Subject: Spraying drone for rice and orchard contractors

We supply contractors who spray fields too steep or too wet for a tractor. We need an agricultural spraying drone and plan to build 30,000 a year.

It carries 40 litres and sprays 12 litres a minute. The pilot must be able to set the drop size in flight between 50 and 300 microns, and see how much liquid is left. It flies its rows by itself, also at night, so it must sense the ground and obstacles.

It must take the battery packs our customers own: 52.2 V, 30 Ah, 12 kg, 290 x 140 x 276 mm. They go in from above, with the connector facing down under an overhanging head and a latch of their own. On one pack it must hover fully laden for 0.11 hours. If one motor stops with a full tank, it must still come down under control.

In flight it may measure no more than 3.5 m either way. For the road one person folds it without tools, and it then lies on a truck bed 1.4 x 1.5 m, blades included. Two people lift it, so it may weigh 55 kg at most with its battery and an empty tank. The filler must be below 850 mm, because people tip cans into it. Tank and battery come out without tools. It must survive a 2 g landing with a full tank, on two feet if the ground slopes. Pesticide, fertiliser dust and a daily hosing down are normal.

The factory cost should stay below 4,000 euros without the battery. Our factory is a die-casting and plastics works. It cannot lay up carbon fibre, and it moulds no solid plastic wall thicker than 6 mm.

Please send us a proposal.

# The design

**What 90 kg asks of one pack**

With 50 kg for the craft and 40 kg of liquid, take-off is at 90 kg, or 883 N. The pack holds 52.2 V x 30 Ah = 1,566 Wh. At 13 kW that lasts 7.2 minutes, and 0.11 hours uses 91% of it. So the hover may take 13 kW, and rotor area decides the layout.

**Lift that survives a stopped motor**

Sized inside 3.5 m, with about 90 mm between discs:

| Layout | Rotor, disc area | Verdict |
|---|---|---|
| Four single rotors | 1.70 m, 9.1 m² | Least power, but a stopped motor leaves a dead corner |
| Eight arms, single rotors | 0.96 m, 5.8 m² | Safe, but eight tubes, hinges and latches to pay for and fold |
| Four arms, a rotor above and below each | 1.37 m, 5.9 m² | Chosen: half the arms, at some loss in the lower rotors |

I expect a laden hover at 1,400 rpm. Thrust grows with speed squared, so 1,800 rpm gives 90 x (1,800/1,400)² = 149 kg. If one rotor stops, its partner still lifts 18.6 kg. The opposite corner eases to the same, and the other two carry 26 kg each of their 37 kg.

**Motors and blades**

| Drive | Needs | Has |
|---|---|---|
| Rotor, hover | 9 N m (estimate) | 12 N m continuous |
| Rotor, full thrust | 9 x 1.65 = 14.9 N m | 20 N m for 180 s |
| Spray disc | 0.22 N m for the liquid; air and bearing drag must still be added | 0.24 N m |

The motors drive the blades directly. Each shaft runs in two 25 x 37 x 7 bearings, 36 mm between centres, with a spacer between the inner rings.

Laid-up carbon blades would be lighter, but the factory cannot make them and the price does not allow them. The blades are moulded in PA6-GF30, 5.9 mm thick at most because of the 6 mm limit. The 10 mm root is cored to a 4 mm web. The section's mass lies forward against flutter.

**Arms that fold past each other**

At full thrust, rounded up to 150 kg, a corner lifts 368 N. At the mouth of the front arm's root that gives 368 N x 0.696 m = 256 N m, or 80 MPa in a 48 x 44 mm tube. Carbon tube weighs 0.8 kg less than aluminium of the same size over four arms. Bought straight tube with cast ends avoids a lay-up shop.

The front hinges sit 120 mm lower than the rear ones, so the front arms fold first and pass under. The side beams fall 13 degrees toward the nose to meet both.

A plain locking pin would leave play at the hinge, so I use an over-centre lever and link. The thrust leans 8 degrees across the arm and puts 41 N m about the hinge. Two sprung stops push with 910 N each, 24 mm from the hinge axis. That is 44 N m, just more than the thrust's. But disc springs may come 7.5% weak, and then the link can go slack, so stiffer stacks must be chosen. A sprung catch pins the lever, and a sensor watches the lever itself.

**Setting the drop size in flight**

A pressure nozzle ties drop size to flow. A spinning disc sets it by speed. Six litres a minute on a 78 mm disc at 14,000 rpm takes 0.1 kg/s x 57 m/s x 0.039 m = 0.22 N m.

A boom would add structure and folding joints. Instead each disc hangs under a rear rotor pair, 1.5 m apart, on a fixed 18 mm stem through the lower motor's hollow shaft. A rubber neck lets it give to knocks.

Two pumps give 6 litres a minute each. They drive through a closed wall by magnets, so they need no shaft seal.

**Tank low, between the beams**

A wide head rests by its weight alone on three 50 kg load cells, which report the liquid left. A sump hangs between the beams, so the filler rim stays at 748 mm. The tank lifts out once hand nuts and one plug are undone.

**Landing on two feet**

At 2 g each rear leg takes 883 N. The foot's contact lies about 80 mm behind the top of the leg: 71 N m, or 90 MPa in a 28 x 1.5 mm tube, whose 6063-T6 yields at 170 MPa or more. Cross rods stop the leaning hoops from spreading.

**Pieces at 30,000 a year**

| Pieces | Material | Process, and what it asks |
|---|---|---|
| Cross frames, forks, arm roots, mounts, levers, leg sockets | Aluminium A380 | Die-cast with draft; only working faces are machined |
| Motor bases, bells | A380 | Die-cast; seats turned |
| Side beams, cross rods | 6061-T6 | Sawn section, drilled where needed |
| Landing hoops | 6063-T6 tube | Bent in one plane, 62 mm radius |
| Blade clamp plates | 7075-T6 | Stamped |
| Latch links | S355 | Stamped, zinc-plated |
| Motor shafts | Stainless 304 | Turned, ground |
| Blades, arm rests, battery guides | PA6-GF30 | Moulded, walls up to 6 mm |
| Pump housings and impellers, tee, spray discs | PP-GF30 | Moulded |
| Tank | HDPE | Blown; moulded HDPE fittings welded on |
| Nose and tail shells | ASA | Moulded |
| Motor guards | Foam | Moulded |

One fork, one arm root and one motor mount each serve all four corners.

Bought: carbon tubes, motor sets, bearings, radars, cameras, positioning antennas, load cells, flow meter, rotor fuses, pump and disc motors.

**Wires and hoses through a hinge**

Each speed controller sits beside the arm tube near its motor, so the phase leads are short. Supply wires pass a grommet in the fork and lie in the tube as a loose coil, from which the fold draws. Hose and disc lead go down the stem.

Each rotor's supply starts at its own quick 100 A fuse on the power board. With the pack's fuse alone, a chafed wire could burn, or that fuse could blow and stop all eight rotors. At full thrust 14.9 N m at 1,800 rpm is 2.8 kW, or about 58 A with the losses, so the rotor's fuse holds. In a short it melts before the pack's, which has to carry 8 x 58 = 464 A, and only one rotor stops.

**Assembly and service**

1. Join frames and beams; add forks, rests, load cells, boards and covers.
2. Fit hoops and rods.
3. Build each arm with its motors on the bench, then hang it on its hinge bolt.
4. Fit the pans, then blades, stems and lances.
5. Lower the tank with its pumps; slide in the battery.

**Check against the brief**

| Target | Verdict |
|---|---|
| 40 litres | Met: about 41 |
| 12 L/min, 50 to 300 microns | To be tested |
| Liquid left shown | Three load cells fitted; the pilot's display is still to be specified and tried |
| Rows, night, obstacles | Radars, cameras, lights and positioning fitted; to be tested |
| Existing pack | Size and weight match; rails, connector and latch are assumed, so we need the pack's drawing and its current limit (464 A at full thrust) |
| 0.11 h laden | 7.2 min at 13 kW; power to be tested |
| One motor stopped | Balances on paper; to be flown |
| 3.5 m | Met: about 3.11 x 2.84 m |
| Folding without tools | Arms unlatch and fold by hand, lever force to be worked out; the blades lack their holder |
| Bed 1.4 x 1.5 m | Missed with blades: guards fit in about 0.85 x 1.2 m, but loose blades swing wider and need a holder, not yet designed and not in the model. Before release it must be added, clip on by hand and draw the blades inside the bed, with the rear arms' lower ones slanting out past the folded front arms; to be tried |
| 55 kg | 50 kg expected; not shown until all pieces, wires and potting are summed |
| Filler under 850 mm | Met: 748 mm |
| Tank and battery out by hand | Met |
| 2 g landing | Leg tube worked for the rear feet; one hoop alone and the bolt holes to be worked out, sockets and frames to be tested |
| Chemicals, hosing | To be tested |
| 6 mm walls, no lay-up | Met: blades 5.9 mm, arm rests 6 mm; tubes are bought |
| 4,000 euros | Not costed, which must be done before release; bought tubes, moulded blades and shared castings serve it |

Hazards still open:

- A moist blade may flutter from about 2,200 rpm (an estimate). The motors reach 2,000 rpm under load but 2,500 rpm unloaded, so the controllers cap the speed at 1,800 rpm, which leaves a factor of 2,200 / 1,800 = 1.22. A spin test of moist blades must confirm it before release.
- The gyro has no isolators and relies on a stiff 4 mm tray. Vibration there must be measured in flight; if it disturbs the gyro, isolators go in.
- The nose keeps its cooling vents, with a splash roof beneath them. If hose water or dust still reaches the distribution board, they must be baffled or closed.

design.py (build123d, millimetres) builds the pieces and their assembly, and ends with product, the parts list, where each made piece names the folder of its shop programs. Its other words: bodies: what moves as one, the first standing still; joins: how the copies of a body hold; joints: a tree, each at 0 in the pose drawn; flexible: thin and springy; stops: copies that meet at the end of a range; loops: pins that close a linkage; followers: pushed along until they touch; springs: their two ends; cables: drawn only; order: each copy with the way it comes from, and how far; show: about six seconds of the product at work; limbs: a latch, tab or flap that bends as part of its piece; carries: the load of its use; yearly: how many are made in a year; spec: the ratings, loads, sizes and flows of such a product; drives: what moves each axis; tools: tool points with their payload; balances: it walks, flies, swims or balances. Part 1 of 6:

FILE: design.py
"""Coaxial spraying drone: four folding arms, eight rotors of 54 inches, a tank of 40 litres and two spinning discs.

+x is the craft's right, +y its nose; it stands on its hoops at z = 0.
"""
import math
from collections import namedtuple
from functools import cache

from build123d import *


CUT, COMMON = Mode.SUBTRACT, Mode.INTERSECT
PAIR = (1, -1)
QUAD = [(a, b) for a in PAIR for b in PAIR]
UP, DOWN = (0, 0, 1), (0, 0, -1)
DRAFT = 1
BORE_DRAFT = 0.6
CORE_DRAFT = 2
PITCH = {2.5: 0.45, 3: 0.5, 4: 0.7, 5: 0.8, 6: 1, 8: 1.25, 12: 1.5, 18: 1, 24: 1.5, 30: 1.5}
CLEAR = {2.5: 2.9, 2.9: 3.2, 3: 3.4, 3.5: 3.9, 4: 4.5, 4.2: 4.6, 5: 5.5, 6: 6.6, 8: 8.2}
PILOT = {2.9: 2.3, 3.5: 2.8, 4.2: 3.3}
Bore = namedtuple("Bore", "at along d depth kind through pitch", defaults=("drill", True, None))  # kind: drill, ream or tap; pitch: if not the usual one

# Side plane: the plane of a landing hoop. u runs forward, v up along it, w outward.
TRACK, LEAN = 448, 7
WALL_IN, WALL_OUT = 17, 24  # the cross frames' end walls, in w
REAR, FRONT = -1, 1
PIVOT = {REAR: (-230, 576), FRONT: (290, 456)}
HINGE_CANT, SPREAD, FOLD = 5.5, 37, 123
BEAM_H, BEAM_W, BEAM_WALL, BEAM_R, BEAM_LENGTH = 72, 22, 2, 3, 436
BEAM_SCREWS = [(x, y) for x in (184, 208) for y in (-22, 22)]  # at each end, from the beam's middle
ACCESS_D = 10

# Cross frames
DECK_T, RIB_T, RIB_R = 3, 4, 1
FRAME_NEAR, FRAME_FAR, TONGUE = 13, 63, 100  # from the pivot: toward the bay, away from it, and the end wall's reach
DECK = {REAR: 623, FRONT: 508}
FRAME_H, RIB_H = 106, 75
POST_X, POST_D, POST_THREAD = 125, 8, {REAR: 8, FRONT: 9}
KNEE_T, KNEE_DROP, KNEE_RAMP, KNEE_R = 6, 6.5, (137, 149), 8  # the ends of the front frame's near rib, which deepen beside the tray
KNEE_FLARE_X, KNEE_FLARE = 173, 16  # where their bay side begins to flare into the end wall, and its angle
MIDDLE_Y, MIDDLE_W, MIDDLE_TOP, MIDDLE_H = -57, 22, 575, 62
MIDDLE_SCREWS = [(MIDDLE_Y, 526), (MIDDLE_Y, 556)]  # u, v

# Hinge: x along the spread arm, y toward the side it folds to, z the main bolt
FORK_REACH, FORK_BASE, FORK_HALF_W, FORK_HALF_H = 45, 7, 32, 48
FORK_GAP, FORK_CAST_GAP, FORK_OUT, FORK_NOSE_R, FORK_MILLED = 56.2, 53.2, 67.2, 17, 32
FORK_SEAT = 65  # over the spot faces
FORK_BOLTS = (22, 41)
FORK_WAY, SENSOR_AT, SENSOR_EAR, SENSOR_L, SENSOR_GAP = -10, (22, 9), (-58, -50), 25, 0.6
SENSOR_PITCH = 0.5  # M5 x 0.5, the barrel of a proximity switch to IEC 60947-5-2
STOP_SCREWS, STOP_SPRING, STOP_HEAD, STOP_LIFT, STOP_STROKE = [(-24, s * 20) for s in PAIR], (6.2, 12.5, 6.2), 4, 0.4, 0.6
STOP_Z = FORK_BASE + STOP_SPRING[2] + STOP_HEAD
FOLD_BOLT_D, BUSH_D, BUSH_L, BUSH_FLANGE = 10, 12, 7, (18, 1)
THRUST_WASHER = (10.5, 20, 2)
ARM_OFFSET, TUBE_D, TUBE_BORE, SOCKET_BORE = 18, 48, 44, 48.3
ROOT_SCREW_X, ROOT_PAD = 57.5, 32
ROOT_START, ROOT_FLOOR, ROOT_END, ROOT_D, COLLAR = 28, 34, 112, 54, 56
CHEEK_IN, CHEEK_OUT, CHEEK_SEAT, HEEL_FLAT = 19, 26, 25, (-28, -6)
LEVER_PIN, ROOT_PIN, LINK_PIN = (5, -56), (36, -60), (90, -56)  # shut, the lever stands 7 degrees past centre, behind a hump of 0.4
PIN_D, PIN_GRIP, LINK_T, LINK_W, LUG_R = 6, 20.4, 6, 13, 7
LEVER_BACK, LEVER_T, LEVER_END, LEVER_H, LEVER_CURL = -71, 3.5, 160, 52.6, 13
CATCH_AT, CATCH_LUG, CATCH_D, CATCH_PITCH, CATCH_HEX, CATCH_PIN, CATCH_TRAVEL = (104.5, -56.5), (10.8, 19), 8, 1, 10, 4, 4
REST_AT, REST_W, REST_FOOT, REST_T, REST_RING, REST_PLAY, REST_CATCH = 150, 40, 28, 4, 6, 1.25, 2.1
JAW_ROOT, JAW_SPRING = 4, 3.1  # where each of the rest's jaws leaves its strut, and the degrees that it gives
REST_SCREWS = [(-66, 7), (-35, -7)]  # across the folded tube, and along it

# Arm tip: x along the arm, origin between the two motors
ARM = {REAR: 712, FRONT: 808}
MOTOR_TILT, MOTOR_TWIST = 5, 8
PAD_Z, PAD_R, PAD_T, MOTOR_PCD, MOTOR_CLOCK = 45, 36, 6.5, 56, 10
PAD_DRAIN_X, PAD_DRAIN_D = -15, 6  # on the upper pad's low side, for the water that comes down the hollow shaft
SLEEVE_END, TUBE_END, BULKHEAD_X, CROSS_BOLT_X = -172, -94, -38, -132
GUARD_R, GUARD_IN, GUARD_H, GUARD_BAND, GUARD_BACK = 79, 54, 122, 70, -62
GUARD_SCREWS = [(-40, 31), (-40, -31)]
STEM_D, STEM_BORE, STEM_TOP, STEM_NOSE, STEM_WAY, STEM_ROOF = 18, 13, -26, (16.7, 3), 15, 3  # M18 x 1, screwed home on its nose
STEM_END = {REAR: -167, FRONT: -156}
ANTENNA_TOP, ANTENNA_TIP = -144, -236

# Speed controller: z outward from the side of the mount
ESC_X, ESC_Y, ESC_L, ESC_H = -118, 28, 100, 58
ESC_SCREWS = (43, 22)
ESC_TRAY, ESC_FLOOR, ESC_ROOF, ESC_TOP = 9, 13.5, 16, 28
ESC_BOARD, ESC_HUMP, ESC_PAD, ESC_PAD_T = (94, 52), (-19.5, 35), (19, 34, 44), 0.9
ESC_FINS = (3.5, 9, 14.5, 20, 25.5, 31, 36.5)
LAMP_X, LAMP = -43.5, (10, 36)
BOARD_T = 1.6

# Lift motor 10033, 48 rpm/V: z from the mount's pad
STATOR_D, STATOR_BORE, STATOR_Z, STATOR_H, SLOTS, POLES = 100, 72, 20, 33, 36, 42
COIL_R, COIL_END = 43.3, 3
BELL_D, YOKE_BORE, MAGNET_BORE, YOKE_Z = 112, 108, 101.5, 18
BEARING = (25, 37, 7)  # 6805
BEARING_Z = (9, 45)
GROOVE_TOP = BEARING_Z[0] - 0.2  # end play, which outlasts the cast hub's length
BASE_FLOOR, HUB_Z, SHAFT_Z, SHAFT_BORE, GROOVE = 4, 52, 5, 20, (23.9, 1.3)  # groove to DIN 471
BASE_DRAIN_R, BASE_DRAIN_W, BASE_DRAIN_H = 30, 12, 6.5
BELL_Z, BELL_T, BELL_RIM, BELL_TOP, BELL_BOSS = 59, 3, 120, 70, 15
FAN_D, FAN_T, FAN_VANES, NUT_POCKET = 134, 2, 24, 13.5
CLAMP_T, CLAMP_HALF, CLAMP_HOLE, CLAMP_END = 4, 24, 21, 57
BLADE_PIVOT, BLADE_ROOT_T, BLADE_ROOT_R, BLADE_WEB, BLADE_WASHER, NUT_WASHER = 40, 10, 19, 4, (8.4, 34, 1), (8.4, 16, 1.6)
BLADE_CAMBER = 0.04
# Share of the chord and of the thickness: the section's mass lies well forward, so that a moist blade stays free of flutter to 2,200 rpm
BLADE_SHAPE = [(0, 0), (0.06, 0.7), (0.14, 0.96), (0.25, 1), (0.42, 0.64), (0.6, 0.24), (0.8, 0.06), (1, 0)]
BLADE_BLEND, BLADE_INNER_SHAPE = (170, 380), (0, 0.7, 0.96, 1, 1, 0.9, 0.6, 0)  # inboard the section is fuller, against twisting, and blends over this stretch
# from the pivot: chord, pitch angle, thickness, land at the edges, leading edge
BLADE_ROWS = [(6, 32, 0, 5.8, 5.6, 16), (22, 31, 1, 5.8, 5.5, 15.5), (42, 39, 6, 5.9, 4.8, 18), (65, 56, 11, 5.9, 3.2, 23), (110, 86, 18, 5.9, 1.6, 32), (170, 105, 18, 5.9, 1.3, 39), (260, 100, 14, 5.9, 1.2, 38),
              (380, 82, 11, 5.8, 1.1, 31), (500, 62, 8, 5.7, 1.1, 24), (590, 48, 7, 5.2, 1.1, 18), (645, 36, 6, 4, 1.1, 13)]
STOCK = 0.5  # left on cast faces that are machined
# blade direction from the arm, upper and lower rotor: rear right, rear left, front right, front left
ROTOR_POSE = [(-84, -8), (-68, 0), (-3, 15), (21, 21)]

# Lance and atomizer, in the tip's coordinates
NECK_TOP, LANCE_TOP, NECK_D = -142, -205, 35
LANCE_SPIGOT, NECK_BEADS, NECK_BEAD_W, NECK_GROOVE, PEG_Z, PEG_D = (-185, -229), (-160, -192), 11, (16.4, 3), -217, 4
LANCE_X, LANCE_WALL, LANCE_HALF, SHELL_D, SHELL_TOP = -85, 2.2, 15, 52, -288
LANCE_SCREWS, LANCE_SEAT = [(x + s * reach, z) for x, reach, z in ((0, 13, -214), (LANCE_X, 21.7, -330)) for s in PAIR], 8
LANCE_VENTS = [(LANCE_X + x, z) for x in (-12, -6, 0) for z in (-312, -332)]
FEED_Z, FEED_T, FEED_D, FEED_DROP, FEED_MOUTH = -354, 3, 62, 20, 40
SPRAY_MOTOR, SPRAY_MOTOR_FACE, SPRAY_MOTOR_PCD = (36, 50), 30, 19
DISC_D, DISC_Z, DISC_T, DISC_GAP, DISC_TEETH = 78, -372, 2, 5, 24

# Landing gear, in the side plane
LEG_D, LEG_WALL = 28, 1.5
LEG_BEND = 62  # the tightest bend that the tube bears
FRONT_LEG = [(PIVOT[FRONT][0] + (PIVOT[FRONT][1] - v) * math.tan(math.radians(HINGE_CANT)), v) for v in (14, 403)]  # in line with the hinge
HOOP = [(-249, 522), (-415, 14), (-260, 14), (-148, 124), (85, 112), (188, 14), *FRONT_LEG]
LEG_SOCKET_L, LEG_SOCKET_T, LEG_BOLT_AT, SOCKET_LEAD = 50, 7, 32, 0.6
LEG_RIB_X, LEG_RIB_H, LEG_PLATE_EDGE = 12, 18, 12  # plate and ribs bear as much side load as the leg's tube
ROD_D, ROD_WALL, ROD_SEAT = 18, 1.5, 18.1
ROD_V = {REAR: 220, FRONT: 180}
ROD_CLAMP_L, ROD_CLAMP_REACH, ROD_CLAMP_T, ROD_START, ROD_ANGLE = 56, 48, 3, 18, 6.8
ROD_CLAMP_SCREWS = [(-19, 0), (21, 16), (24, -11)]

# Tank
TANK_WALL, TANK_R, TANK_TOP, TANK_FLOOR, TANK_HALF, WAIST_HALF, SUMP_HALF, SUMP_TOP = 2.5, 9, 705, 232, 200, 147, 124, 630
CELL_L, CELL_W, CELL_H, CELL_SCREWS = 70, 18, 28, (-28, -14)
FOOT_D, FOOT_T, FOOT_DEPTH, FOOT_PLAY, BUTTON = 28, 3, 10, 0.5, (17, 11, 23)  # the button's root, height and taper
FOOT_FUNNEL, FOOT_L, FOOT_EDGE = 35, 100, 12  # each foot finds its button from 7 aside, and lies so far from an upright wall
CELL_BUTTON, CELL_X, CELL_FRONT_Y = 26, 135, 289
FILLER, NECK_OD, NECK_Z, NECK_R = (-105, 100), 120, 748, 4
CAP_D, CAP_H, CAP_T, SEAL_T, SEAL_SQUEEZE = 134, 24, 3, 2, 0.4
CAP_SEAL_T, CAP_GAP = 5, 3.4  # sponge, so that a hand can shut the cap
CAP_PITCH, CAP_STARTS, CAP_THREAD, CAP_LUG, CAP_TURN, VENT_D = 30, 4, (9, 3), 12, 45, 12  # thread: below the rim, and its height
RECESS_Y, RECESS_HALF = -14, 42
OUTLET_Y, OUTLET_D, OUTLET_T, OUTLET_BOSS, OUTLET_SCREWS = -45, 20, 3, 10, [(0, s * 21) for s in PAIR]
STRAINER_D, STRAINER_THREAD, MESH, RELIEF = 24, 14, (17.4, 18, 32), (2, 3)  # a thread's relief: off its diameter, and wide
METER_Z, METER_SCREW = 430, 22

# Pump: z outward, from PUMP_X beside the tee's middle
PUMP_DROP, PUMP_X, TEE_HALF, TEE_D, TEE_FOOT, TEE_SHOULDER, CUP_D, PORT_D = 34, 12, 28, 29, -26, 14, 36, 18
INLET_D, INLET_RING, COLLAR_THREAD, COLLAR_L, COLLAR_GRIP = 23, (21.8, 26.4, 1.1), 30, 11, 6
VOLUTE_Z, VOLUTE_END, VOLUTE_BORE, VOLUTE_D, OUTLET_Z, OUTLET_REACH, HOSE_GRIP = 29, 44, 48, 57, 35, 44, 13
PUMP_EARS, CAN_T, CAN_END, BARREL_D, BARREL_END = 23.5, 2.5, 68, 53, 83
PUMP_MOTOR, PUMP_MOTOR_PCD, HOOD_END = (42, 45), 25, 135
INNER_MAGNET, OUTER_MAGNET, MAGNET_Z = (11, 24, 13), (31, 38, 14), 47.5
SPINDLE_D, SPINDLE_L, STRAP_Z, STRAP_W, STRAP_T = 4, 40, 68, 12, 2
IMPELLER_BORE, IMPELLER_BUSH, IMPELLER_FLANGE = 6.5, (4.05, 6.56, 31.5), (8, 1)

# Battery and power board
BATTERY_W, BATTERY_Y, BATTERY_Z = 290, (-213, -73), (372, 648)
GUIDE_U, GUIDE_V, GUIDE_H, GUIDE_W, GUIDE_SCREW, RAIL = -104, 548, 64, 40, 18, (14, 7)
PLUNGER_D, PLUNGER_L, PLUNGER_BALL, PLUNGER_STROKE = 12, 22, 8, 2.5
CHEEK_HALF, CHEEK_T, CHEEK_FLARE = 28, 3, (6, 15)
POWER_BOARD, POWER_Y, POWER_Z, POWER_SCREWS = (210, 60), -255, 608, (62, 24)
CONNECTOR, CONNECTOR_TOP, CONNECTOR_PINS, BATTERY_LEDGE = (96, 22), 629, 14, 120
GUIDE_PIN_X, GUIDE_PIN_H, CONNECTOR_SEAL, CONNECTOR_RIM = 40, 21, (5, 4), 3
STRIKER_Y, STRIKER_LOOP, STRIKER_WIRE, STRIKER_T, STRIKER_SCREWS = -274, (18, 19), 3, 2, [(s * 16, -279) for s in PAIR]
LATCH_W, LATCH_TRAVEL, TRIGGER_Y = 9, 6, -170
POWER_BOARD_T, TAIL_HOLE, TERMINAL_TAILS = 2, 1.85, 4.4  # holes for the solder tails
ROTOR_FUSE, FUSE_SPOTS = (12, 10, 5), [(a * x, b * 21) for a, b in QUAD for x in (30, 46)]  # on top of the power board, between the deck's bosses
CONNECTOR_TAILS = [(s * x, y) for s in PAIR for x in range(8, 41, 4) for y in (-4, 0, 4)] + [(0, 0)]

# Shells and sensors
SHELL_WALL, SHELL_R, GATE_PAD = 2.5, 7, (12, 1.6)
TAIL_CROWN, TAIL_SEAM, TAIL_FLOOR, TAIL_CHIN = 642, 535, 507, 488
NOSE_SEAM, NOSE_FLOOR, NOSE_CHIN = 450, 423, 392
TAIL_SCREWS = [(s * 114, y) for s in PAIR for y in (-238, -272)]
NOSE_SCREWS = [(s * 72, y) for s in PAIR for y in (317, 338)]
RTK_AT, RTK_TOP, RTK_D = (152, -245), 686, 38
REAR_RADAR, REAR_RADAR_Y = (76, 56, 80), -252
RADAR_Y, RADAR_D, RADAR_SPLIT, RADAR_TOP, RADAR_SCREW = 400, 84, 606, 700, 22
RADAR_PLATE_T, RADAR_PLATE_SCREWS = 4, [(s * 28, y) for s in PAIR for y in (315, 338)]
ROOF_HALF, ROOF_Y, ROOF_Z, ROOF_FLAT, ROOF_FALL, ROOF_T, ROOF_RIM = 120, (355.5, 446), 504, 40, 9, 2, 3
DRAIN_D, NOSE_DRAINS, TAIL_DRAINS = 5, [(s * x, y) for s in PAIR for x, y in ((36, 415), (124, 378))], [(s * 75, -260) for s in PAIR]
STEREO, STEREO_Z, STEREO_SCREW = (150, 24, 26), 582, 22
CAMERA_Y, CAMERA_DROP, SPOT_AT, UNIT_SCREW = 455, 36, (130, 408), 10
TRAY_T, STANDOFF_H = 4, 12  # the tray is stiff enough that the passing blades cannot make it ring under the gyro
MAIN_BOARD, MAIN_Y = (224, 84), 400
MAIN_SCREWS = [(x, s * 37) for x in (-100, 0, 100) for s in PAIR]
MODULE, MODULE_PITCH, MODULE_SCREWS, MODULE_BOARD, MODULE_BOARD_Z = (58, 56, 18), 61, (24.5, 23.5), (38, 48), 7.5
MODULE_BOARD_SCREW, MODULE_PLUG, GASKET_T, GASKET_GAP, MODULE_FOOT = 20, (0, -18), 1.5, 1.2, 5.4
MODULE_BOSS, GLAND_THREAD = (19, 6), 6.5

# Cables, their ways and their sockets
POWER_WIRE, PHASE_WIRE, TRUNK_CABLE, PAYLOAD_CABLE, UNIT_LEAD, DISC_LEAD, LEAD, THIN_LEAD, ARM_HOSE, PUMP_HOSE, CABLE_BEND = 6, 5, 6, 5, 4, 3.6, 3, 2, 9, 12, 3.1
SLACK_X, SLACK_R, SLACK_PITCH, SLACK_TURNS = 160, 17.5, 92, 3  # the harness lies in each tube as a loose coil, from which the fold draws
WAY_D, TRUNK_X, TRUNK_Z, SIGNAL_WAY_D, SIGNAL_Z = 25, 157, 452, 20, 487
REAR_WAY, NOSE_WAY = (153, 593), (101, 480)  # x, z
GROMMET_T = 2
RTK_LEAD_X, CELL_WAY, STEREO_WAY, STEREO_WAY_Z, LEAD_HOLE = 142, (-97, 298), (41, 428), 555.2, 8
NOSE_WAY_SLOTS = [(-5, -0.5), (5, -0.5), (-6, 3), (6, 3), (0, -5.5), (0, 6.5)]
SOCKET_H, PLUG_H, COAX_H, TERMINAL, TERMINAL_PITCH, POWER_PLUG_H = 4.5, 10, 1.5, (13, 27, 8), 14, 9
MAIN_SOCKETS = [(96, -4.9), (106, -4.9), (96, 4.9), (106, 4.9), (101, -21.4), (101, 21)]  # two buses, load cell, lock sensor, payload or third cell, trunk
COAX_SOCKETS = [(a * 2.6, b * 2.6) for a, b in QUAD]  # on the radio board: right and left radio, right and left positioning antenna
FRONT_SOCKETS = [(x, 35) for x in (80, -80, -20, 20, -45)]  # two spotlights, radar, stereo camera, pilot camera
HUB_SOCKETS = [(12, 23), (26, 23), (44, 22), (16, -23), (42, -21.6), (0, -23)]  # two buses, atomizer, lock sensor, trunk, rear radar
TERMINALS = {end: [(x, s * TERMINAL_PITCH) for s in (-1, 1)] for end, x in ((REAR, 76), (FRONT, 95))}
SOCKET_TAILS = [(a * TERMINAL_TAILS, s * TERMINAL_PITCH / 2 + b * TERMINAL_TAILS) for s in PAIR for a in (-1, 0, 1) for b in (-1, 0, 1)]
ESC_POWER_PADS, ESC_BUS_PAD, ESC_PHASE_PADS = [(39, 14.4), (39, 8)], (43.5, 1.9), [(26, 14), (26, 0), (26, -14)]
ESC_PLUGS, ESC_PLUG_L, ESC_WIRE_Z, PLUG_NOSE = {"supply": (-1, 18.4), "motor": (-18.4, -1.2)}, 8, 5.7, 5


# ---------------------------------------------------------------- features
def outline(points, plane=Plane.XY):
    """A closed sketch through corners (x, y) or (x, y, radius)."""
    clockwise = sum(a[0] * b[1] - a[1] * b[0] for a, b in zip(points, [*points[1:], points[0]])) < 0
    with BuildSketch(plane) as sketch:
        Polygon(*[p[:2] for p in (points[::-1] if clockwise else points)], align=None)
        for x, y, radius in (p for p in points if len(p) == 3 and p[2]):
            fillet(sketch.vertices().sort_by_distance((x, y, 0))[0], radius)
    return sketch.sketch


def rect(x0, x1, y0, y1, radius=0):
    return [(x0, y0, radius), (x1, y0, radius), (x1, y1, radius), (x0, y1, radius)]


def centred(length, width, radius=0, at=(0, 0)):
    return rect(at[0] - length / 2, at[0] + length / 2, at[1] - width / 2, at[1] + width / 2, radius)


def both_sides(points):
    """An outline from its half at +y."""
    return [*points, *[(p[0], -p[1], *p[2:]) for p in reversed(points) if p[1]]]


def level(z):
    return Plane.XY.offset(z)


def across(x):
    """The plane at x; sketches on it are in y and z."""
    return Plane.YZ.offset(x)


def upright(y):
    """The plane at y, facing -y; sketches on it are in x and z."""
    return Plane.XZ.offset(-y)


def prism(points, plane, amount, taper=0, both=False, mode=Mode.ADD, pattern=(Location(),)):
    """Extrudes an outline, once for each place of the pattern; taper draws it in, away from its plane."""
    sides = []
    for s in PAIR if both else (math.copysign(1, amount),):
        sketch = outline([(p[0], s * p[1], *p[2:]) for p in points])
        sides.append(Location(plane) * Rot(90 - 90 * s, 0, 0) * extrude(sketch, abs(amount), taper=taper, mode=Mode.PRIVATE))
    solid = sides[0] + sides[1] if both else sides[0]
    add([place * solid for place in pattern], mode=mode)


def polar(count, start=0):
    return [Rot(0, 0, start + 360 * k / count) for k in range(count)]


def row(xs):
    return [Pos(x, 0, 0) for x in xs]


def turned(points, place=Location(), mode=Mode.ADD):
    """Revolves an outline in (radius, z) about the z axis of place."""
    add(place * revolve(outline(points, Plane.XZ), Axis.Z, mode=Mode.PRIVATE), mode=mode)


def axis_at(at, along):
    return Location(Plane(at, z_dir=along))


def post(spots, along, d, length, taper=0, mode=Mode.ADD):
    """Round bosses, pins or cored holes of diameter d at their root."""
    tip = d / 2 - length * math.tan(math.radians(taper))
    planes = [Plane(at, z_dir=along) for at in spots]
    add([Solid.make_cone(d / 2, tip, length, p) if taper else Solid.make_cylinder(d / 2, length, p) for p in planes], mode=mode)


def drilled(holes):
    """Drilled, reamed and tapped holes; under a blind thread the tap drill runs on by three pitches."""
    tools = []
    for h in holes:
        r = h.d / 2
        if h.through:
            end = [(r, h.depth), (0, h.depth)]
        elif h.kind == "tap":
            core, floor = r - PITCH[h.d] / 2, h.depth + 3 * PITCH[h.d]
            end = [(r, h.depth), (core, h.depth), (core, floor), (0, floor + 0.6 * core)]
        else:
            end = [(r, h.depth), (0, h.depth + 0.6 * r)]
        tools.append(axis_at(h.at, h.along) * revolve(outline([(0, -1), (r, -1), *end], Plane.XZ), Axis.Z, mode=Mode.PRIVATE))
    add(tools, mode=CUT)


def facet_planes(facets, inset=0):
    """Facets are (point, bearing from the nose, rise of the normal); those that face sideways come in pairs."""
    for (x, y, z), bearing, rise in facets:
        for s in PAIR if bearing % 180 else (1,):
            b, r = math.radians(bearing), math.radians(rise)
            normal = Vector(s * math.sin(b) * math.cos(r), math.cos(b) * math.cos(r), math.sin(r))
            yield Plane(Vector(s * x, y, z) - normal * inset, z_dir=normal)


def faceted(facets, inset=0, radius=0):
    """The convex body behind the facets, with its edges rounded."""
    with BuildPart() as part:
        Box(2000, 2000, 2000)
        for plane in facet_planes(facets, inset):
            split(bisect_by=plane, keep=Keep.BOTTOM)
        if radius:
            fillet(part.edges(), radius - inset)
    return part.part


def spot(place, *point):
    """A point of a placed piece, in the product."""
    return tuple((place * Pos(*point)).position)


def way(place, *direction):
    return tuple((place * Pos(*direction)).position - place.position)


def slope(length, angle=DRAFT):
    return length * math.tan(math.radians(angle))


# ---------------------------------------------------------------- skeleton
def side_place(side, u, v, w=0, turn=0):
    """A place on the right (1) or left (-1) side plane, z outward; turn lifts its forward end."""
    lean = math.radians(LEAN)
    plane = Plane((side * TRACK / 2, 0, 0), x_dir=(0, side, 0), z_dir=(side * math.cos(lean), 0, math.sin(lean)))
    return Location(plane) * Pos(side * u, v, w) * Rot(0, 0, side * turn)


CORNERS = [(end, side) for end in (REAR, FRONT) for side in PAIR]
HAND = [-end * side for end, side in CORNERS]  # 1 where the hinge's z points up
FORKS = [side_place(side, *PIVOT[end], WALL_OUT, HINGE_CANT) * Rot(0, 0, 90 - 90 * hand) for (end, side), hand in zip(CORNERS, HAND)]
HINGE_IN_FORK = Location(Plane((0, 0, FORK_REACH), x_dir=(0, 0, 1), z_dir=(0, 1, 0))) * Rot(0, 0, -SPREAD)
HINGES = [fork * HINGE_IN_FORK for fork in FORKS]
ARMS = [hinge * Pos(0, -ARM_OFFSET, 0) * Rot(90 - 90 * hand, 0, 0) for hinge, hand in zip(HINGES, HAND)]
WINDOWS = [fork * Location(Plane((FORK_WAY, 0, 0), x_dir=UP, z_dir=(0, hand, 0))) for fork, hand in zip(FORKS, HAND)]
WINDOW_KNEE = FORK_REACH - (ARM_OFFSET + FORK_WAY * math.cos(math.radians(SPREAD))) / math.sin(math.radians(SPREAD))  # where the window's axis meets the arm's
MOUNTS = [arm * Pos(ARM[end], 0, 0) * Rot(-side * MOTOR_TWIST, 0, 0) for arm, (end, side) in zip(ARMS, CORNERS)]
TILTED = Rot(0, -MOTOR_TILT, 0)
TIPS = [mount * TILTED for mount in MOUNTS]
FLIP = Rot(180, 0, 0)
MOTORS = [tip * Rot(flip, 0, 0) * Pos(0, 0, PAD_Z) for tip in TIPS for flip in (0, 180)]
ROTORS = [motor * Rot(0, 0, ROTOR_POSE[k // 2][k % 2] * PAIR[k % 2]) for k, motor in enumerate(MOTORS)]
SPIN = [-hand * deck for hand in HAND for deck in PAIR]  # 1: anticlockwise from above
BLADE_Z = BELL_TOP + CLAMP_T + BLADE_WASHER[2] + BLADE_ROOT_T / 2
CLAMP_GAP = BLADE_ROOT_T + 2 * BLADE_WASHER[2]
CLAMP_TOP = BELL_TOP + 2 * CLAMP_T + CLAMP_GAP
BLADE_AXES = [rotor * Rot(0, 0, a) * Pos(BLADE_PIVOT, 0, 0) for rotor in ROTORS for a in (0, 180)]
BLADES = [axis * Pos(0, 0, BLADE_Z) * Rot(180 * (k // 2 % 2), 0, 0) for k, axis in enumerate(BLADE_AXES)]
ESCS = [mount * Pos(ESC_X, s * ESC_Y, 0) * Rot(-90 * s, 0, 0) for mount in MOUNTS for s in PAIR]
LANCES = TIPS[:2]
ATOMIZERS = [tip * Pos(LANCE_X, 0, 0) for tip in LANCES]
PAD_SCREWS = [spot(turn, MOTOR_PCD / 2, 0, 0)[:2] for turn in polar(4, MOTOR_CLOCK)]
BASES = [motor * Rot(0, 0, (MOTOR_CLOCK - 45) * PAIR[k % 2]) for k, motor in enumerate(MOTORS)]
MOTOR_SCREWS = [(a * MOTOR_PCD / math.sqrt(8), b * MOTOR_PCD / math.sqrt(8)) for a, b in QUAD]

BEAM_MIDDLE = [(a + b) / 2 for a, b in zip(PIVOT[REAR], PIVOT[FRONT])]
BEAM_SLOPE = math.degrees(math.atan2(PIVOT[FRONT][1] - PIVOT[REAR][1], PIVOT[FRONT][0] - PIVOT[REAR][0]))
BEAMS = {side: side_place(side, *BEAM_MIDDLE, WALL_OUT, BEAM_SLOPE) for side in PAIR}
FOLDED_TUBE = spot(HINGE_IN_FORK * Rot(0, 0, FOLD), REST_AT, -ARM_OFFSET, 0)
REST_HEIGHT = FOLDED_TUBE[2] - BEAM_W
RESTS = [fork * Pos(FOLDED_TUBE[0], 0, BEAM_W) * Rot(0, 0, 90 * side) for fork, (end, side) in zip(FORKS, CORNERS)]
GUIDES = [side_place(side, GUIDE_U, GUIDE_V, WALL_OUT) * Rot(0, 180, 0) for side in PAIR]

LEG_LINE = {REAR: (HOOP[0], HOOP[1]), FRONT: (HOOP[-1], HOOP[-2])}
LEG_RAKE = {end: math.degrees(math.atan2(foot[0] - top[0], top[1] - foot[1])) for end, (top, foot) in LEG_LINE.items()}
LEG_TOPS = [side_place(side, *LEG_LINE[end][0], 0, LEG_RAKE[end]) for end, side in CORNERS]
ROD_ENDS = [top * Pos(0, (ROD_V[end] - LEG_LINE[end][0][1]) / math.cos(math.radians(LEG_RAKE[end])), 0) for top, (end, side) in zip(LEG_TOPS, CORNERS)]


def rod_clamp_place(rod_end, side):
    """y up the leg, x toward the rod."""
    leg = Vector(way(rod_end, 0, 1, 0))
    normal = Vector(-side, 0, 0).cross(leg)
    return Location(Plane(rod_end.position, x_dir=leg.cross(normal), z_dir=normal))


ROD_CLAMPS = [rod_clamp_place(place, side) for place, (end, side) in zip(ROD_ENDS, CORNERS)]
ROD_HALF = {REAR: round(ROD_ENDS[0].position.X - ROD_START), FRONT: round(ROD_ENDS[2].position.X - ROD_START)}
FRAME_Y = {end: sorted((PIVOT[end][0] - end * FRAME_NEAR, PIVOT[end][0] + end * FRAME_FAR)) for end in (REAR, FRONT)}
RIB_Y = {end: (y0 + 0.5 + RIB_T / 2, y1 - 0.5 - RIB_T / 2) for end, (y0, y1) in FRAME_Y.items()}
KNEE_Y = RIB_Y[FRONT][0] + (KNEE_T - RIB_T) / 2
POST_Y = {end: (y0 + 4.5, y1 - 4.5) for end, (y0, y1) in FRAME_Y.items()}
POSTS = {end: [(s * POST_X, y) for s in PAIR for y in POST_Y[end]] for end in (REAR, FRONT)}
POSTS[FRONT] += [(0, POST_Y[FRONT][1])]  # holds the tray's middle, behind the gyro
CELLS = [Pos(s * (CELL_X - CELL_BUTTON), MIDDLE_Y, MIDDLE_TOP) * Rot(0, 0, 90 - 90 * s) for s in PAIR] + [Pos(-CELL_BUTTON, CELL_FRONT_Y, DECK[FRONT])]
TEE = Pos(0, OUTLET_Y, TANK_FLOOR - PUMP_DROP)
PUMPS = [TEE * Location(Plane((0, 0, 0), x_dir=(0, -1, 0), z_dir=(s, 0, 0))) * Pos(0, 0, PUMP_X) for s in PAIR]
STRAPS = [TEE * Pos(s * (PUMP_X + STRAP_Z), 0, 0) for s in PAIR]
CAP = Pos(*FILLER, NECK_Z + CAP_GAP)
STRAINER = TEE * Pos(0, 0, TEE_FOOT - SEAL_T) * FLIP
METER = Location(upright(RECESS_Y)) * Pos(0, METER_Z, 0)
TANK_WAY, TANK_LIFT = way(Rot(-8.5, 0, 0), *UP), 560  # it leaves leaning forward, so that the pumps pass the middle member
SUMP_LEAN = math.degrees(math.atan2(WAIST_HALF + 4 - SUMP_HALF, SUMP_TOP - TANK_FLOOR))
PAYLOAD = Pos(SUMP_HALF, 20, TANK_FLOOR) * Rot(0, SUMP_LEAN, 0) * Location(Plane.YZ) * Pos(0, 70, 0)
TRAY_Z = DECK[FRONT] - RIB_H - TRAY_T
MAIN = Pos(0, MAIN_Y, TRAY_Z + STANDOFF_H)
MAIN_TOP = TRAY_Z + STANDOFF_H + BOARD_T
MODULES = [MAIN * Pos(k * MODULE_PITCH, 0, BOARD_T + GASKET_GAP) for k in (-1, 0, 1)]
RADAR_Z = DECK[FRONT] + RADAR_PLATE_T
CAMERA = Pos(0, CAMERA_Y, NOSE_CHIN)
SPOTLIGHTS = [Pos(s * SPOT_AT[0], SPOT_AT[1], NOSE_FLOOR) for s in PAIR]


# ---------------------------------------------------------------- frame
def side_hole(place, x, y, d, kind="drill"):
    """A hole from outside through an end wall."""
    return Bore(spot(place, x, y, 0), way(place, *DOWN), d, WALL_OUT - WALL_IN + 0.5, kind)


def deck_holes(spots, top, d, depth=DECK_T, kind="drill"):
    return [Bore((x, y, top), DOWN, d, depth, kind) for x, y in spots]


def cell_spots(cells):
    return [spot(cell, x, 0, 0)[:2] for cell in cells for x in CELL_SCREWS]


def beam_screw_places(end, side):
    return [BEAMS[side] * Pos(end * side * x, y, 0) for x, y in BEAM_SCREWS]


def cross_member(y0, y1, top, height, rib_height, rib, wall):
    """A deck with two ribs under it, between two leaning end walls; wall is their outline in y and z."""
    cosine = math.cos(math.radians(LEAN))
    with BuildPart() as part:
        prism(rect(0, TRACK / 2, y0, y1), level(top), -DECK_T)
        for y, inward in ((y0 + 0.5 + rib / 2, 1), (y1 - 0.5 - rib / 2, -1)):
            tip = rib / 2 - slope(rib_height, 0.7)
            section = [(-rib / 2, DECK_T), (-rib / 2, 1), (rib / 2 + 2, 1), (rib / 2 + 2, DECK_T), (rib / 2, DECK_T), (tip, rib_height), (-tip, rib_height)]
            prism([(y + inward * dy, top - drop, RIB_R * (dy == rib / 2)) for dy, drop in section], across(0), TRACK / 2)
        split(bisect_by=Plane(side_place(1, 0, 0, WALL_IN + 1)), keep=Keep.BOTTOM)
        prism([(y, z / cosine) for y, z in wall], Plane(side_place(1, 0, 0, WALL_IN)), WALL_OUT - WALL_IN)
        split(bisect_by=level(top), keep=Keep.BOTTOM)
        split(bisect_by=level(top - height), keep=Keep.TOP)
        mirror(about=Plane.YZ)
    return part.part


def rib_knees():
    """From the posts outward the front frame's near rib carries the arms' moment round two cable ways: it is thicker and deeper there, and flares into the end wall."""
    top, edge = DECK[FRONT], DECK[FRONT] - RIB_H
    low, wall_foot = edge - KNEE_DROP, TRACK / 2 + (WALL_IN + 0.5) / math.cos(math.radians(LEAN))

    def knee_section(z):
        half, start, wall = KNEE_T / 2 - slope(top - DECK_T - z, 0.7), KNEE_FLARE_X + slope(top - z), wall_foot - slope(z, LEAN)
        corners = [(POST_X, -half), (start, -half), (wall, -half - slope(wall - start, KNEE_FLARE)), (wall, half), (POST_X, half)]
        return outline([(x, KNEE_Y + y) for x, y in corners], level(z))

    with BuildPart() as part:
        loft([knee_section(top), knee_section(low)], ruled=True)
        prism([(0, top), (0, edge), (KNEE_RAMP[0], edge, KNEE_R), (KNEE_RAMP[1], low, KNEE_R), (TRACK / 2, low), (TRACK / 2, top)], upright(KNEE_Y), 2 * KNEE_T, both=True, mode=COMMON)
        mirror(about=Plane.YZ)
    return part.part


@cache
def cast_cross_frame(end):
    u, top = PIVOT[end][0], DECK[end]
    far, near, tongue, foot = u + end * FRAME_FAR, u - end * (FORK_HALF_W + 4), u - end * TONGUE, top - FRAME_H - 5
    shoulder = [(near, top), (tongue + end * 2, top - 36)] if end == REAR else [(tongue + end * 2, top)]
    with BuildPart() as part:
        add(cross_member(*FRAME_Y[end], top, FRAME_H, RIB_H, RIB_T, [(far + end * 2, foot), (far, top), *shoulder, (tongue, foot)]))
        post([(x, y, top - DECK_T) for x, y in POSTS[end]], DOWN, POST_D, RIB_H - DECK_T, 0.7)
        prism(centred(64, 3.4, 0, (0, far + end * 0.7)), level(top - DECK_T), DECK_T)  # a flat for the gate
        if end == REAR:
            bosses = [(a * POWER_SCREWS[0], POWER_Y + b * POWER_SCREWS[1], top - DECK_T) for a, b in QUAD]
            post(bosses, DOWN, 7, top - DECK_T - POWER_Z - POWER_BOARD_T, CORE_DRAFT)
            post([(x, y, top - DECK_T) for x, y in STRIKER_SCREWS], DOWN, 8, 4, 3)
            prism(centred(BATTERY_LEDGE, RIB_T, 1, (0, RIB_Y[REAR][1])), level(top), CONNECTOR_TOP - top, CORE_DRAFT)  # carries the battery's head, clear of the connector
            prism(centred(CONNECTOR[0] + 1, CONNECTOR[1] + 1, 4, (0, POWER_Y)), level(top), -DECK_T, 3, mode=CUT)
        else:
            add(rib_knees())
            post([(x, y, top - DECK_T) for x, y in cell_spots(CELLS[2:]) + RADAR_PLATE_SCREWS + NOSE_SCREWS], DOWN, 8, 4, 3)
    return part.part


def cross_frame_holes(end):
    top, holes = DECK[end], []
    for fork, hand, (at_end, side) in zip(FORKS, HAND, CORNERS):
        if at_end == end:
            holes += [side_hole(fork, a * FORK_BOLTS[0], hand * FORK_BOLTS[1], 6, "tap") for a in PAIR]
            holes += [side_hole(fork, a * FORK_BOLTS[0], -hand * FORK_BOLTS[1], CLEAR[6]) for a in PAIR]
            holes += [side_hole(fork, FORK_WAY, 0, WAY_D), *[side_hole(fork, *at, 13) for at in STOP_SCREWS]]
            holes += [side_hole(place, 0, 0, 5, "tap") for place in beam_screw_places(end, side)]
    holes += [Bore((x, y, top - RIB_H), UP, 3, POST_THREAD[end], "tap", False) for x, y in POSTS[end]]
    if end == REAR:
        holes += [Bore((a * POWER_SCREWS[0], POWER_Y + b * POWER_SCREWS[1], POWER_Z + POWER_BOARD_T), UP, 3, 8, "tap", False) for a, b in QUAD]
        holes += [Bore((s * REAR_WAY[0], FRAME_Y[end][1], REAR_WAY[1]), (0, -1, 0), WAY_D, 6) for s in PAIR]
        holes += deck_holes([(s * (RTK_AT[0] - 6), RTK_AT[1] + b * UNIT_SCREW) for s, b in QUAD], top, CLEAR[3]) + deck_holes([(s * RTK_LEAD_X, RTK_AT[1]) for s in PAIR], top, LEAD_HOLE)
        return holes + deck_holes(TAIL_SCREWS, top, CLEAR[3.5]) + deck_holes(STRIKER_SCREWS, top, 4, DECK_T + 4, "tap")
    holes += [Bore((s * TRUNK_X, FRAME_Y[end][0], z), (0, 1, 0), d, KNEE_T + 1) for s in PAIR for z, d in ((TRUNK_Z, WAY_D), (SIGNAL_Z, SIGNAL_WAY_D))]
    holes += [Bore((s * NOSE_WAY[0], FRAME_Y[end][1], NOSE_WAY[1]), (0, -1, 0), WAY_D, 6) for s in PAIR] + deck_holes([CELL_WAY], top, LEAD_HOLE)
    return holes + deck_holes(cell_spots(CELLS[2:]) + RADAR_PLATE_SCREWS + NOSE_SCREWS, top, 4, DECK_T + 4, "tap")


def make_rear_frame():
    with BuildPart() as part:
        add(cast_cross_frame(REAR))
        drilled(cross_frame_holes(REAR))
    return part.part


def make_front_frame():
    with BuildPart() as part:
        add(cast_cross_frame(FRONT))
        drilled(cross_frame_holes(FRONT))
    return part.part


def cast_middle_member():
    y0, y1, foot = MIDDLE_Y - MIDDLE_W / 2, MIDDLE_Y + MIDDLE_W / 2, MIDDLE_TOP - MIDDLE_H - 5
    with BuildPart() as part:
        add(cross_member(y0, y1, MIDDLE_TOP, MIDDLE_H, 36, 3, [(y0 - 1.5, foot), (y0, MIDDLE_TOP), (y1, MIDDLE_TOP), (y1 + 1.5, foot)]))
        post([(x, y, MIDDLE_TOP - DECK_T) for x, y in cell_spots(CELLS[:2])], DOWN, 8, 4, 3)
    return part.part


def middle_member_holes():
    ends = [side_hole(side_place(side, u, v, WALL_OUT), 0, 0, 5, "tap") for side in PAIR for u, v in MIDDLE_SCREWS]
    return ends + deck_holes(cell_spots(CELLS[:2]), MIDDLE_TOP, 4, DECK_T + 4, "tap")


def make_middle_member():
    with BuildPart() as part:
        add(cast_middle_member())
        drilled(middle_member_holes())
    return part.part


def frame_screw_places(side):
    return beam_screw_places(REAR, side) + beam_screw_places(FRONT, side) + [side_place(side, u, v, WALL_OUT) for u, v in MIDDLE_SCREWS]


def guide_screw_places(side):
    return [side_place(side, GUIDE_U, GUIDE_V + s * GUIDE_SCREW, WALL_OUT) for s in PAIR]


def beam_holes(side):
    """Screws bear on the inner wall and are driven through the outer one."""
    holes, back = [], BEAMS[side].inverse()
    for places, d in ((frame_screw_places(side), CLEAR[5]), (guide_screw_places(side), CLEAR[4.2])):
        for x, y, _ in ((back * place).position for place in places):
            holes += [Bore((x, y, BEAM_W), DOWN, ACCESS_D, BEAM_WALL), Bore((x, y, 0), UP, d, BEAM_WALL)]
    holes += [Bore(spot(back * GUIDES[PAIR.index(side)], 0, 0, -BEAM_W), DOWN, PLUNGER_D + 1, BEAM_W)]
    rests = [rest for rest, corner in zip(RESTS, CORNERS) if corner[1] == side]
    return holes + [Bore(spot(back * rest, x, y, 0), DOWN, PILOT[4.2], BEAM_WALL) for rest in rests for x, y in REST_SCREWS]


def side_beam(side):
    with BuildPart() as part:
        prism(centred(BEAM_H, BEAM_W, BEAM_R, (0, BEAM_W / 2)), across(0), BEAM_LENGTH / 2, both=True)
        prism(centred(BEAM_H - 2 * BEAM_WALL, BEAM_W - 2 * BEAM_WALL, BEAM_R - BEAM_WALL, (0, BEAM_W / 2)), across(0), BEAM_LENGTH / 2, both=True, mode=CUT)
        drilled(beam_holes(side))
    return part.part


def make_right_beam():
    return side_beam(1)


def make_left_beam():
    return side_beam(-1)


def make_arm_rest():
    """A C on a foot; both jaws spring over the folded tube and let it go at about 165 N, above the 130 N of a lorry's 0.5 g."""
    half, bore, lip = REST_W / 2, TUBE_D / 2 + REST_PLAY, TUBE_D / 2 - REST_CATCH
    lean, back, strut = slope(half, 0.6), REST_HEIGHT - bore - REST_RING + 2, JAW_ROOT - 0.5
    with BuildPart() as part:
        turned(both_sides([(bore, 0), (bore + lean, half), (bore + REST_RING - lean, half), (bore + REST_RING, 0)]), axis_at((0, 0, REST_HEIGHT), (0, 1, 0)))
        for s in PAIR:
            prism(plan([(x, REST_HEIGHT + z) for x, z in ((lip + lean, -4), (lip + lean, 15), (lip + 15, 40))]), upright(s * half), s * half, 0.6, mode=CUT)
        prism([(-REST_FOOT / 2, 0), (REST_FOOT / 2, 0), (REST_FOOT / 2, REST_T - lean), (0, REST_T), (-REST_FOOT / 2, REST_T - lean)], across(-74), 58)
        prism([(-73, 1), (-17, 1), (strut - 1, back - 1), (-strut, back - 2.5), (-35, back - 2.5, 20), (-73, REST_T + 2)], upright(0), 2, CORE_DRAFT, both=True)
        prism([(-22, 1), (-16.5, 1), (strut, back - 3), (strut, back), (-strut, back), (-strut, back - 4.5)], upright(0), REST_FOOT / 2 - 2, DRAFT, both=True)
        for s in PAIR:  # pockets that leave ribs across each jaw's flanks, and core out the strut
            prism(centred(9, 2.4, 0, (0, -bore - REST_RING / 2)), upright(s * half), s * 2, CORE_DRAFT, mode=CUT, pattern=[Pos(0, 0, REST_HEIGHT) * Rot(0, a, 0) for a in range(-100, 101, 25) if a])
            prism(centred(3, 5, 0, (0, back - 1)), upright(s * half), s * (half - 2), DRAFT, mode=CUT)
        post([(x, y, 0) for x, y in REST_SCREWS], UP, CLEAR[4.2], REST_T, mode=CUT)
    return part.part


GUIDE_DEPTH = (GUIDES[0].position.X - BATTERY_W / 2 - 1) / math.cos(math.radians(LEAN))
GUIDE_FACE = Plane(Pos(0, 0, GUIDE_DEPTH) * Rot(-LEAN, 0, 0))
PLUNGER_Z, CHEEK_ROOT = GUIDE_DEPTH - RAIL[1] - 0.5, GUIDE_DEPTH - 14
PLUNGERS = [guide * Pos(0, 0, PLUNGER_Z) for guide in GUIDES]


def guide_body(inset=0):
    with BuildPart() as part:
        prism(centred(GUIDE_W - 2 * inset, GUIDE_H - 2 * inset, 5 - inset), level(0), GUIDE_DEPTH + 8, DRAFT)
        split(bisect_by=GUIDE_FACE.offset(-RAIL[1] - inset), keep=Keep.BOTTOM)
    return part.part


GUIDE_HOLES = [Bore((0, 0, PLUNGER_Z - 15.8), UP, PLUNGER_D, 17.5, "tap")]


def moulded_battery_guide():
    """A hollow block with two flared cheeks; the battery's rail slides between them, and its stop lies on them."""
    flare, lead = CHEEK_FLARE
    with BuildPart() as part:
        for s in PAIR:
            cheek = [(s * (RAIL[0] / 2 + x), y) for x, y in ((0, -CHEEK_HALF), (CHEEK_T, -CHEEK_HALF), (CHEEK_T, CHEEK_HALF - lead), (CHEEK_T + flare, CHEEK_HALF), (flare, CHEEK_HALF), (0, CHEEK_HALF - lead))]
            prism(cheek, level(CHEEK_ROOT), 20, BORE_DRAFT)
        split(bisect_by=GUIDE_FACE, keep=Keep.BOTTOM)
        add(guide_body())
        add(guide_body(SHELL_WALL), mode=CUT)
        for s in PAIR:
            roof = GUIDE_DEPTH - RAIL[1] - slope(s * GUIDE_SCREW, LEAN) - 1.5
            post([(0, s * GUIDE_SCREW, roof)], DOWN, 9, roof, 0.6)
            post([(0, s * GUIDE_SCREW, 0)], UP, PILOT[4.2], roof - 2, 0.5, CUT)
        post([(0, 0, PLUNGER_Z - 0.8)], DOWN, PLUNGER_D + 6, 15, DRAFT)
        post([(0, 0, PLUNGER_Z + 2)], DOWN, PLUNGER_D - 2.4, 20, -BORE_DRAFT, CUT)
    return part.part


def make_battery_guide():
    with BuildPart() as part:
        add(moulded_battery_guide())
        drilled(GUIDE_HOLES)
    return part.part


# ---------------------------------------------------------------- landing gear
def hoop_holes():
    """The cross holes at both ends lie in the hoop's plane."""
    holes = []
    for end in (REAR, FRONT):
        top = Pos(*LEG_LINE[end][0], 0) * Rot(0, 0, LEG_RAKE[end])
        holes.append(Bore(spot(top, end * LEG_D / 2, -LEG_BOLT_AT, 0), way(top, -end, 0, 0), CLEAR[5], LEG_D + 1))
    return holes


def make_landing_hoop():
    with BuildPart() as part:
        with BuildLine() as path:
            FilletPolyline(*HOOP, radius=LEG_BEND)
        with BuildSketch(Plane((*HOOP[0], 0), x_dir=UP, z_dir=Vector(HOOP[1]) - Vector(HOOP[0]))):
            Circle(LEG_D / 2)
            Circle(LEG_D / 2 - LEG_WALL, mode=CUT)
        sweep(path=path.wire())
        drilled(hoop_holes())
    return part.part


def socket_bolts(k):
    """The fork's two lower bolts, seen from the top of leg k."""
    return sorted(spot(LEG_TOPS[k].inverse() * FORKS[k], a * FORK_BOLTS[0], -HAND[k] * FORK_BOLTS[1], 0)[:2] for a in PAIR)

LEG_SOCKET_HOLES = [Bore((WALL_IN, -LEG_BOLT_AT, 0), (-1, 0, 0), CLEAR[5], 2 * WALL_IN + 1)]


def cast_leg_socket(k):
    """A blind sleeve on a gusset plate, drawn along the leg; two ribs run from the sleeve past the bolts."""
    (xa, ya), (xb, yb) = socket_bolts(k)
    x0, x1, back = min(xa - 9, -WALL_IN - 1), max(xb + 9, WALL_IN + 1), WALL_IN - LEG_SOCKET_T

    def edge(x):
        return ya + (x - xa) * (yb - ya) / (xb - xa) + LEG_PLATE_EDGE

    with BuildPart() as part:
        prism([(x0, edge(x0), 3), (x0 - 1, ya - 8), (-6, -LEG_SOCKET_L), (6, -LEG_SOCKET_L), (x1 + 1, yb - 8), (x1, edge(x1), 3)], level(WALL_IN), -LEG_SOCKET_T, CORE_DRAFT)
        post([(0, 3, 0)], (0, -1, 0), 2 * WALL_IN - 0.4, LEG_SOCKET_L + 3)
        prism([(-WALL_IN + 0.2, 0), (WALL_IN - 0.2, 0), (WALL_IN + 0.1, WALL_IN), (-WALL_IN - 0.1, WALL_IN)], upright(3), LEG_SOCKET_L + 3)
        prism([(3.01, back), (5, back), (5, -18), (2.5, -18)], across(0), 18, both=True, mode=CUT)
        for x in (-LEG_RIB_X, LEG_RIB_X):
            loft([outline(rect(x - half, x + half, 1, reach), level(z)) for half, reach, z in ((RIB_T / 2, edge(x) - 2, back), (RIB_T / 2 - 0.4, 6, back - LEG_RIB_H))])
        post([(x, y, WALL_IN) for x, y in socket_bolts(k)], DOWN, CLEAR[6], LEG_SOCKET_T, -3, CUT)
        post([(0, -LEG_SOCKET_L, 0)], (0, 1, 0), LEG_D - 0.5, LEG_SOCKET_L - STOCK, BORE_DRAFT, CUT)
    return part.part


def leg_socket(k):
    with BuildPart() as part:
        add(cast_leg_socket(k))
        turned(socket_profile(0, LEG_SOCKET_L, LEG_D + 0.1), axis_at((0, 0, 0), (0, -1, 0)), CUT)
        drilled(LEG_SOCKET_HOLES)
    return part.part


def make_right_leg_socket():
    return leg_socket(0)


def make_left_leg_socket():
    return leg_socket(1)


def make_front_leg_socket():
    return leg_socket(2)


def cross_rod(end):
    with BuildPart() as part:
        with BuildSketch(Plane.YZ):
            Circle(ROD_D / 2)
            Circle(ROD_D / 2 - ROD_WALL, mode=CUT)
        extrude(amount=ROD_HALF[end], both=True)
    return part.part


def make_rear_cross_rod():
    return cross_rod(REAR)


def make_front_cross_rod():
    return cross_rod(FRONT)


ROD_WAY = (math.cos(math.radians(ROD_ANGLE)), math.sin(math.radians(ROD_ANGLE)), 0)


def rod_clamp_half(side, hole, boss):
    """Half of the tee that grips leg and rod, on that side of z = 0."""
    with BuildPart() as part:
        turned(both_sides([(0, ROD_CLAMP_L / 2 + 2), (LEG_D / 2 + ROD_CLAMP_T, ROD_CLAMP_L / 2)]), axis_at((0, 0, 0), (0, 1, 0)))
        turned([(0, 0), (ROD_D / 2 + ROD_CLAMP_T, 0), (ROD_D / 2 + ROD_CLAMP_T, ROD_CLAMP_REACH), (0, ROD_CLAMP_REACH + 2)], axis_at((0, 0, 0), ROD_WAY))
        prism([(-24, -9, 3), (-15, -22), (15, -26), (44, -6), (42, 16), (15, 27), (-15, 22), (-24, 9, 3)], level(0), side * ROD_CLAMP_T, CORE_DRAFT)
        post([(x, y, 0) for x, y in ROD_CLAMP_SCREWS], (0, 0, side), 8, boss, DRAFT)
        post([(0, -ROD_CLAMP_L, 0)], (0, 1, 0), LEG_D, 2 * ROD_CLAMP_L, mode=CUT)
        post([(0, 0, 0)], ROD_WAY, ROD_SEAT, 2 * ROD_CLAMP_REACH, mode=CUT)
        post([(x, y, 0) for x, y in ROD_CLAMP_SCREWS], (0, 0, side), hole, 20, mode=CUT)
        split(bisect_by=level(side * 0.3), keep=Keep.TOP if side > 0 else Keep.BOTTOM)  # the gap that lets the screws squeeze
    return part.part


def make_rod_clamp():
    return rod_clamp_half(-1, PILOT[3.5], 10)


def make_rod_clamp_cap():
    return rod_clamp_half(1, CLEAR[3.5], 7.5)


# ---------------------------------------------------------------- arm fold
FORK_LEVER = spot(HINGE_IN_FORK, *LEVER_PIN, 0)[::2]
HEEL, HEEL_BACK = [spot(HINGE_IN_FORK.inverse(), x, 0, STOP_Z)[:2] for x in HEEL_FLAT]  # the flat that meets the stop screws
HEEL_TOP = (HEEL_BACK[0] - slope(-ARM_OFFSET - HEEL_BACK[1]), -ARM_OFFSET)
SENSOR = Pos(SENSOR_AT[0], LEVER_BACK + LEVER_T + SENSOR_GAP, SENSOR_AT[1]) * Rot(90, 0, 0)  # looks from the root at the lever's back, and loses it 3 degrees from shut
FORK_SPOTS = [((0, FORK_REACH), 20, FORK_SEAT), (FORK_LEVER, 12, FORK_SEAT)]
FORK_HOLES = [Bore((0, FORK_SEAT / 2, FORK_REACH), (0, -1, 0), FOLD_BOLT_D, FORK_SEAT, "ream"),
              *[Bore((FORK_LEVER[0], s * FORK_SEAT / 2, FORK_LEVER[1]), (0, -s, 0), PIN_D, 8, "ream") for s in PAIR],
              *[Bore((*at, 0), UP, 6.1, FORK_BASE) for at in STOP_SCREWS]]


@cache
def cast_hinge_fork():
    x, z = FORK_LEVER
    top = FORK_REACH + FORK_NOSE_R
    with BuildPart() as part:
        prism([(x - 10, 0), (FORK_HALF_W - 1, 0), (FORK_HALF_W - 1.5, FORK_BASE + 3), (12, top, 14), (-13, top, 20), (x - 9, z + 6, 8)], upright(0), FORK_OUT / 2, both=True)
        inner, outer = FORK_CAST_GAP / 2, FORK_OUT / 2
        prism([(-outer, 0), (outer, 0), (outer - slope(top, 0.7), top), (-outer + slope(top, 0.7), top)], across(0), 70, both=True, mode=COMMON)
        prism([(-inner, 0), (inner, 0), (inner + slope(top), top), (-inner - slope(top), top)], across(0), 70, both=True, mode=CUT)
        prism(centred(2 * FORK_HALF_W, 2 * FORK_HALF_H, 7), level(0), FORK_BASE, CORE_DRAFT)
        for s in PAIR:  # a rib up each cheek
            loft([outline(rect(-half, half, s * (outer - 3), s * (outer + rise)), level(z)) for half, rise, z in ((2.5, 7, FORK_BASE), (2, 0.6, FORK_REACH - 13))])
        post([(a * FORK_BOLTS[0], b * FORK_BOLTS[1], FORK_BASE) for a, b in QUAD], DOWN, CLEAR[6] + 0.5, FORK_BASE, 3, CUT)
        prism(centred(44, 8, 2, (4, 28)), level(0), 3, 10, mode=CUT, pattern=[Location(), Pos(0, -56, 0)])  # cored under the cheeks
        post([(FORK_WAY, 0, FORK_BASE)], DOWN, WAY_D + 0.7, FORK_BASE, 3, CUT)
    return part.part


def make_hinge_fork():
    with BuildPart() as part:
        add(cast_hinge_fork())
        prism(centred(120, FORK_GAP), level(FORK_MILLED), 40, mode=CUT)
        for (x, z), d, seat in FORK_SPOTS:
            for s in PAIR:
                post([(x, s * seat / 2, z)], (0, s, 0), d, 3, mode=CUT)
        drilled(FORK_HOLES)
    return part.part


ROOT_AXIS = axis_at((0, -ARM_OFFSET, 0), (1, 0, 0))
ROOT_COLLARS = (50, 65, 80, 95)
ROOT_SPOT_D = 22
ROOT_HOLES = [Bore((0, 0, CHEEK_SEAT), DOWN, BUSH_D, 2 * CHEEK_SEAT, "ream"), Bore((*ROOT_PIN, PIN_GRIP / 2), DOWN, PIN_D, PIN_GRIP, "ream"),
              Bore((*CATCH_AT, CATCH_LUG[1]), DOWN, CATCH_D, CATCH_LUG[1] - CATCH_LUG[0], "tap", pitch=CATCH_PITCH),
              Bore((SENSOR_AT[0], SENSOR_EAR[0], SENSOR_AT[1]), (0, 1, 0), 5, SENSOR_EAR[1] - SENSOR_EAR[0], "tap", pitch=SENSOR_PITCH),
              *[Bore((ROOT_SCREW_X, -ARM_OFFSET, s * ROOT_PAD), (0, 0, -s), 5, ROOT_PAD - TUBE_BORE / 2, "tap") for s in PAIR]]
EAR_X, EAR_Z = SENSOR_AT[0] - 5, (SENSOR_AT[1] - 5.4, SENSOR_AT[1] + 5.4)
EAR_STEP = [(ROOT_START - 0.3, -ARM_OFFSET), (ROOT_START - 1, SENSOR_EAR[1]), (EAR_X, SENSOR_EAR[1])]


def drafted_plates(points, inner, outer, y, reach, sides=PAIR):
    """Two plates of that outline, mirrored about z = 0, which thin away from y to either side."""
    with BuildPart() as part:
        lean = slope(reach, 0.7)
        for s in sides:
            prism([(y + a, s * b) for a, b in ((-reach, inner + lean), (0, inner), (reach, inner + lean), (reach, outer - lean), (0, outer), (-reach, outer - lean))], across(-50), 200)
        prism(points, level(0), 50, both=True, mode=COMMON)
    return part.part
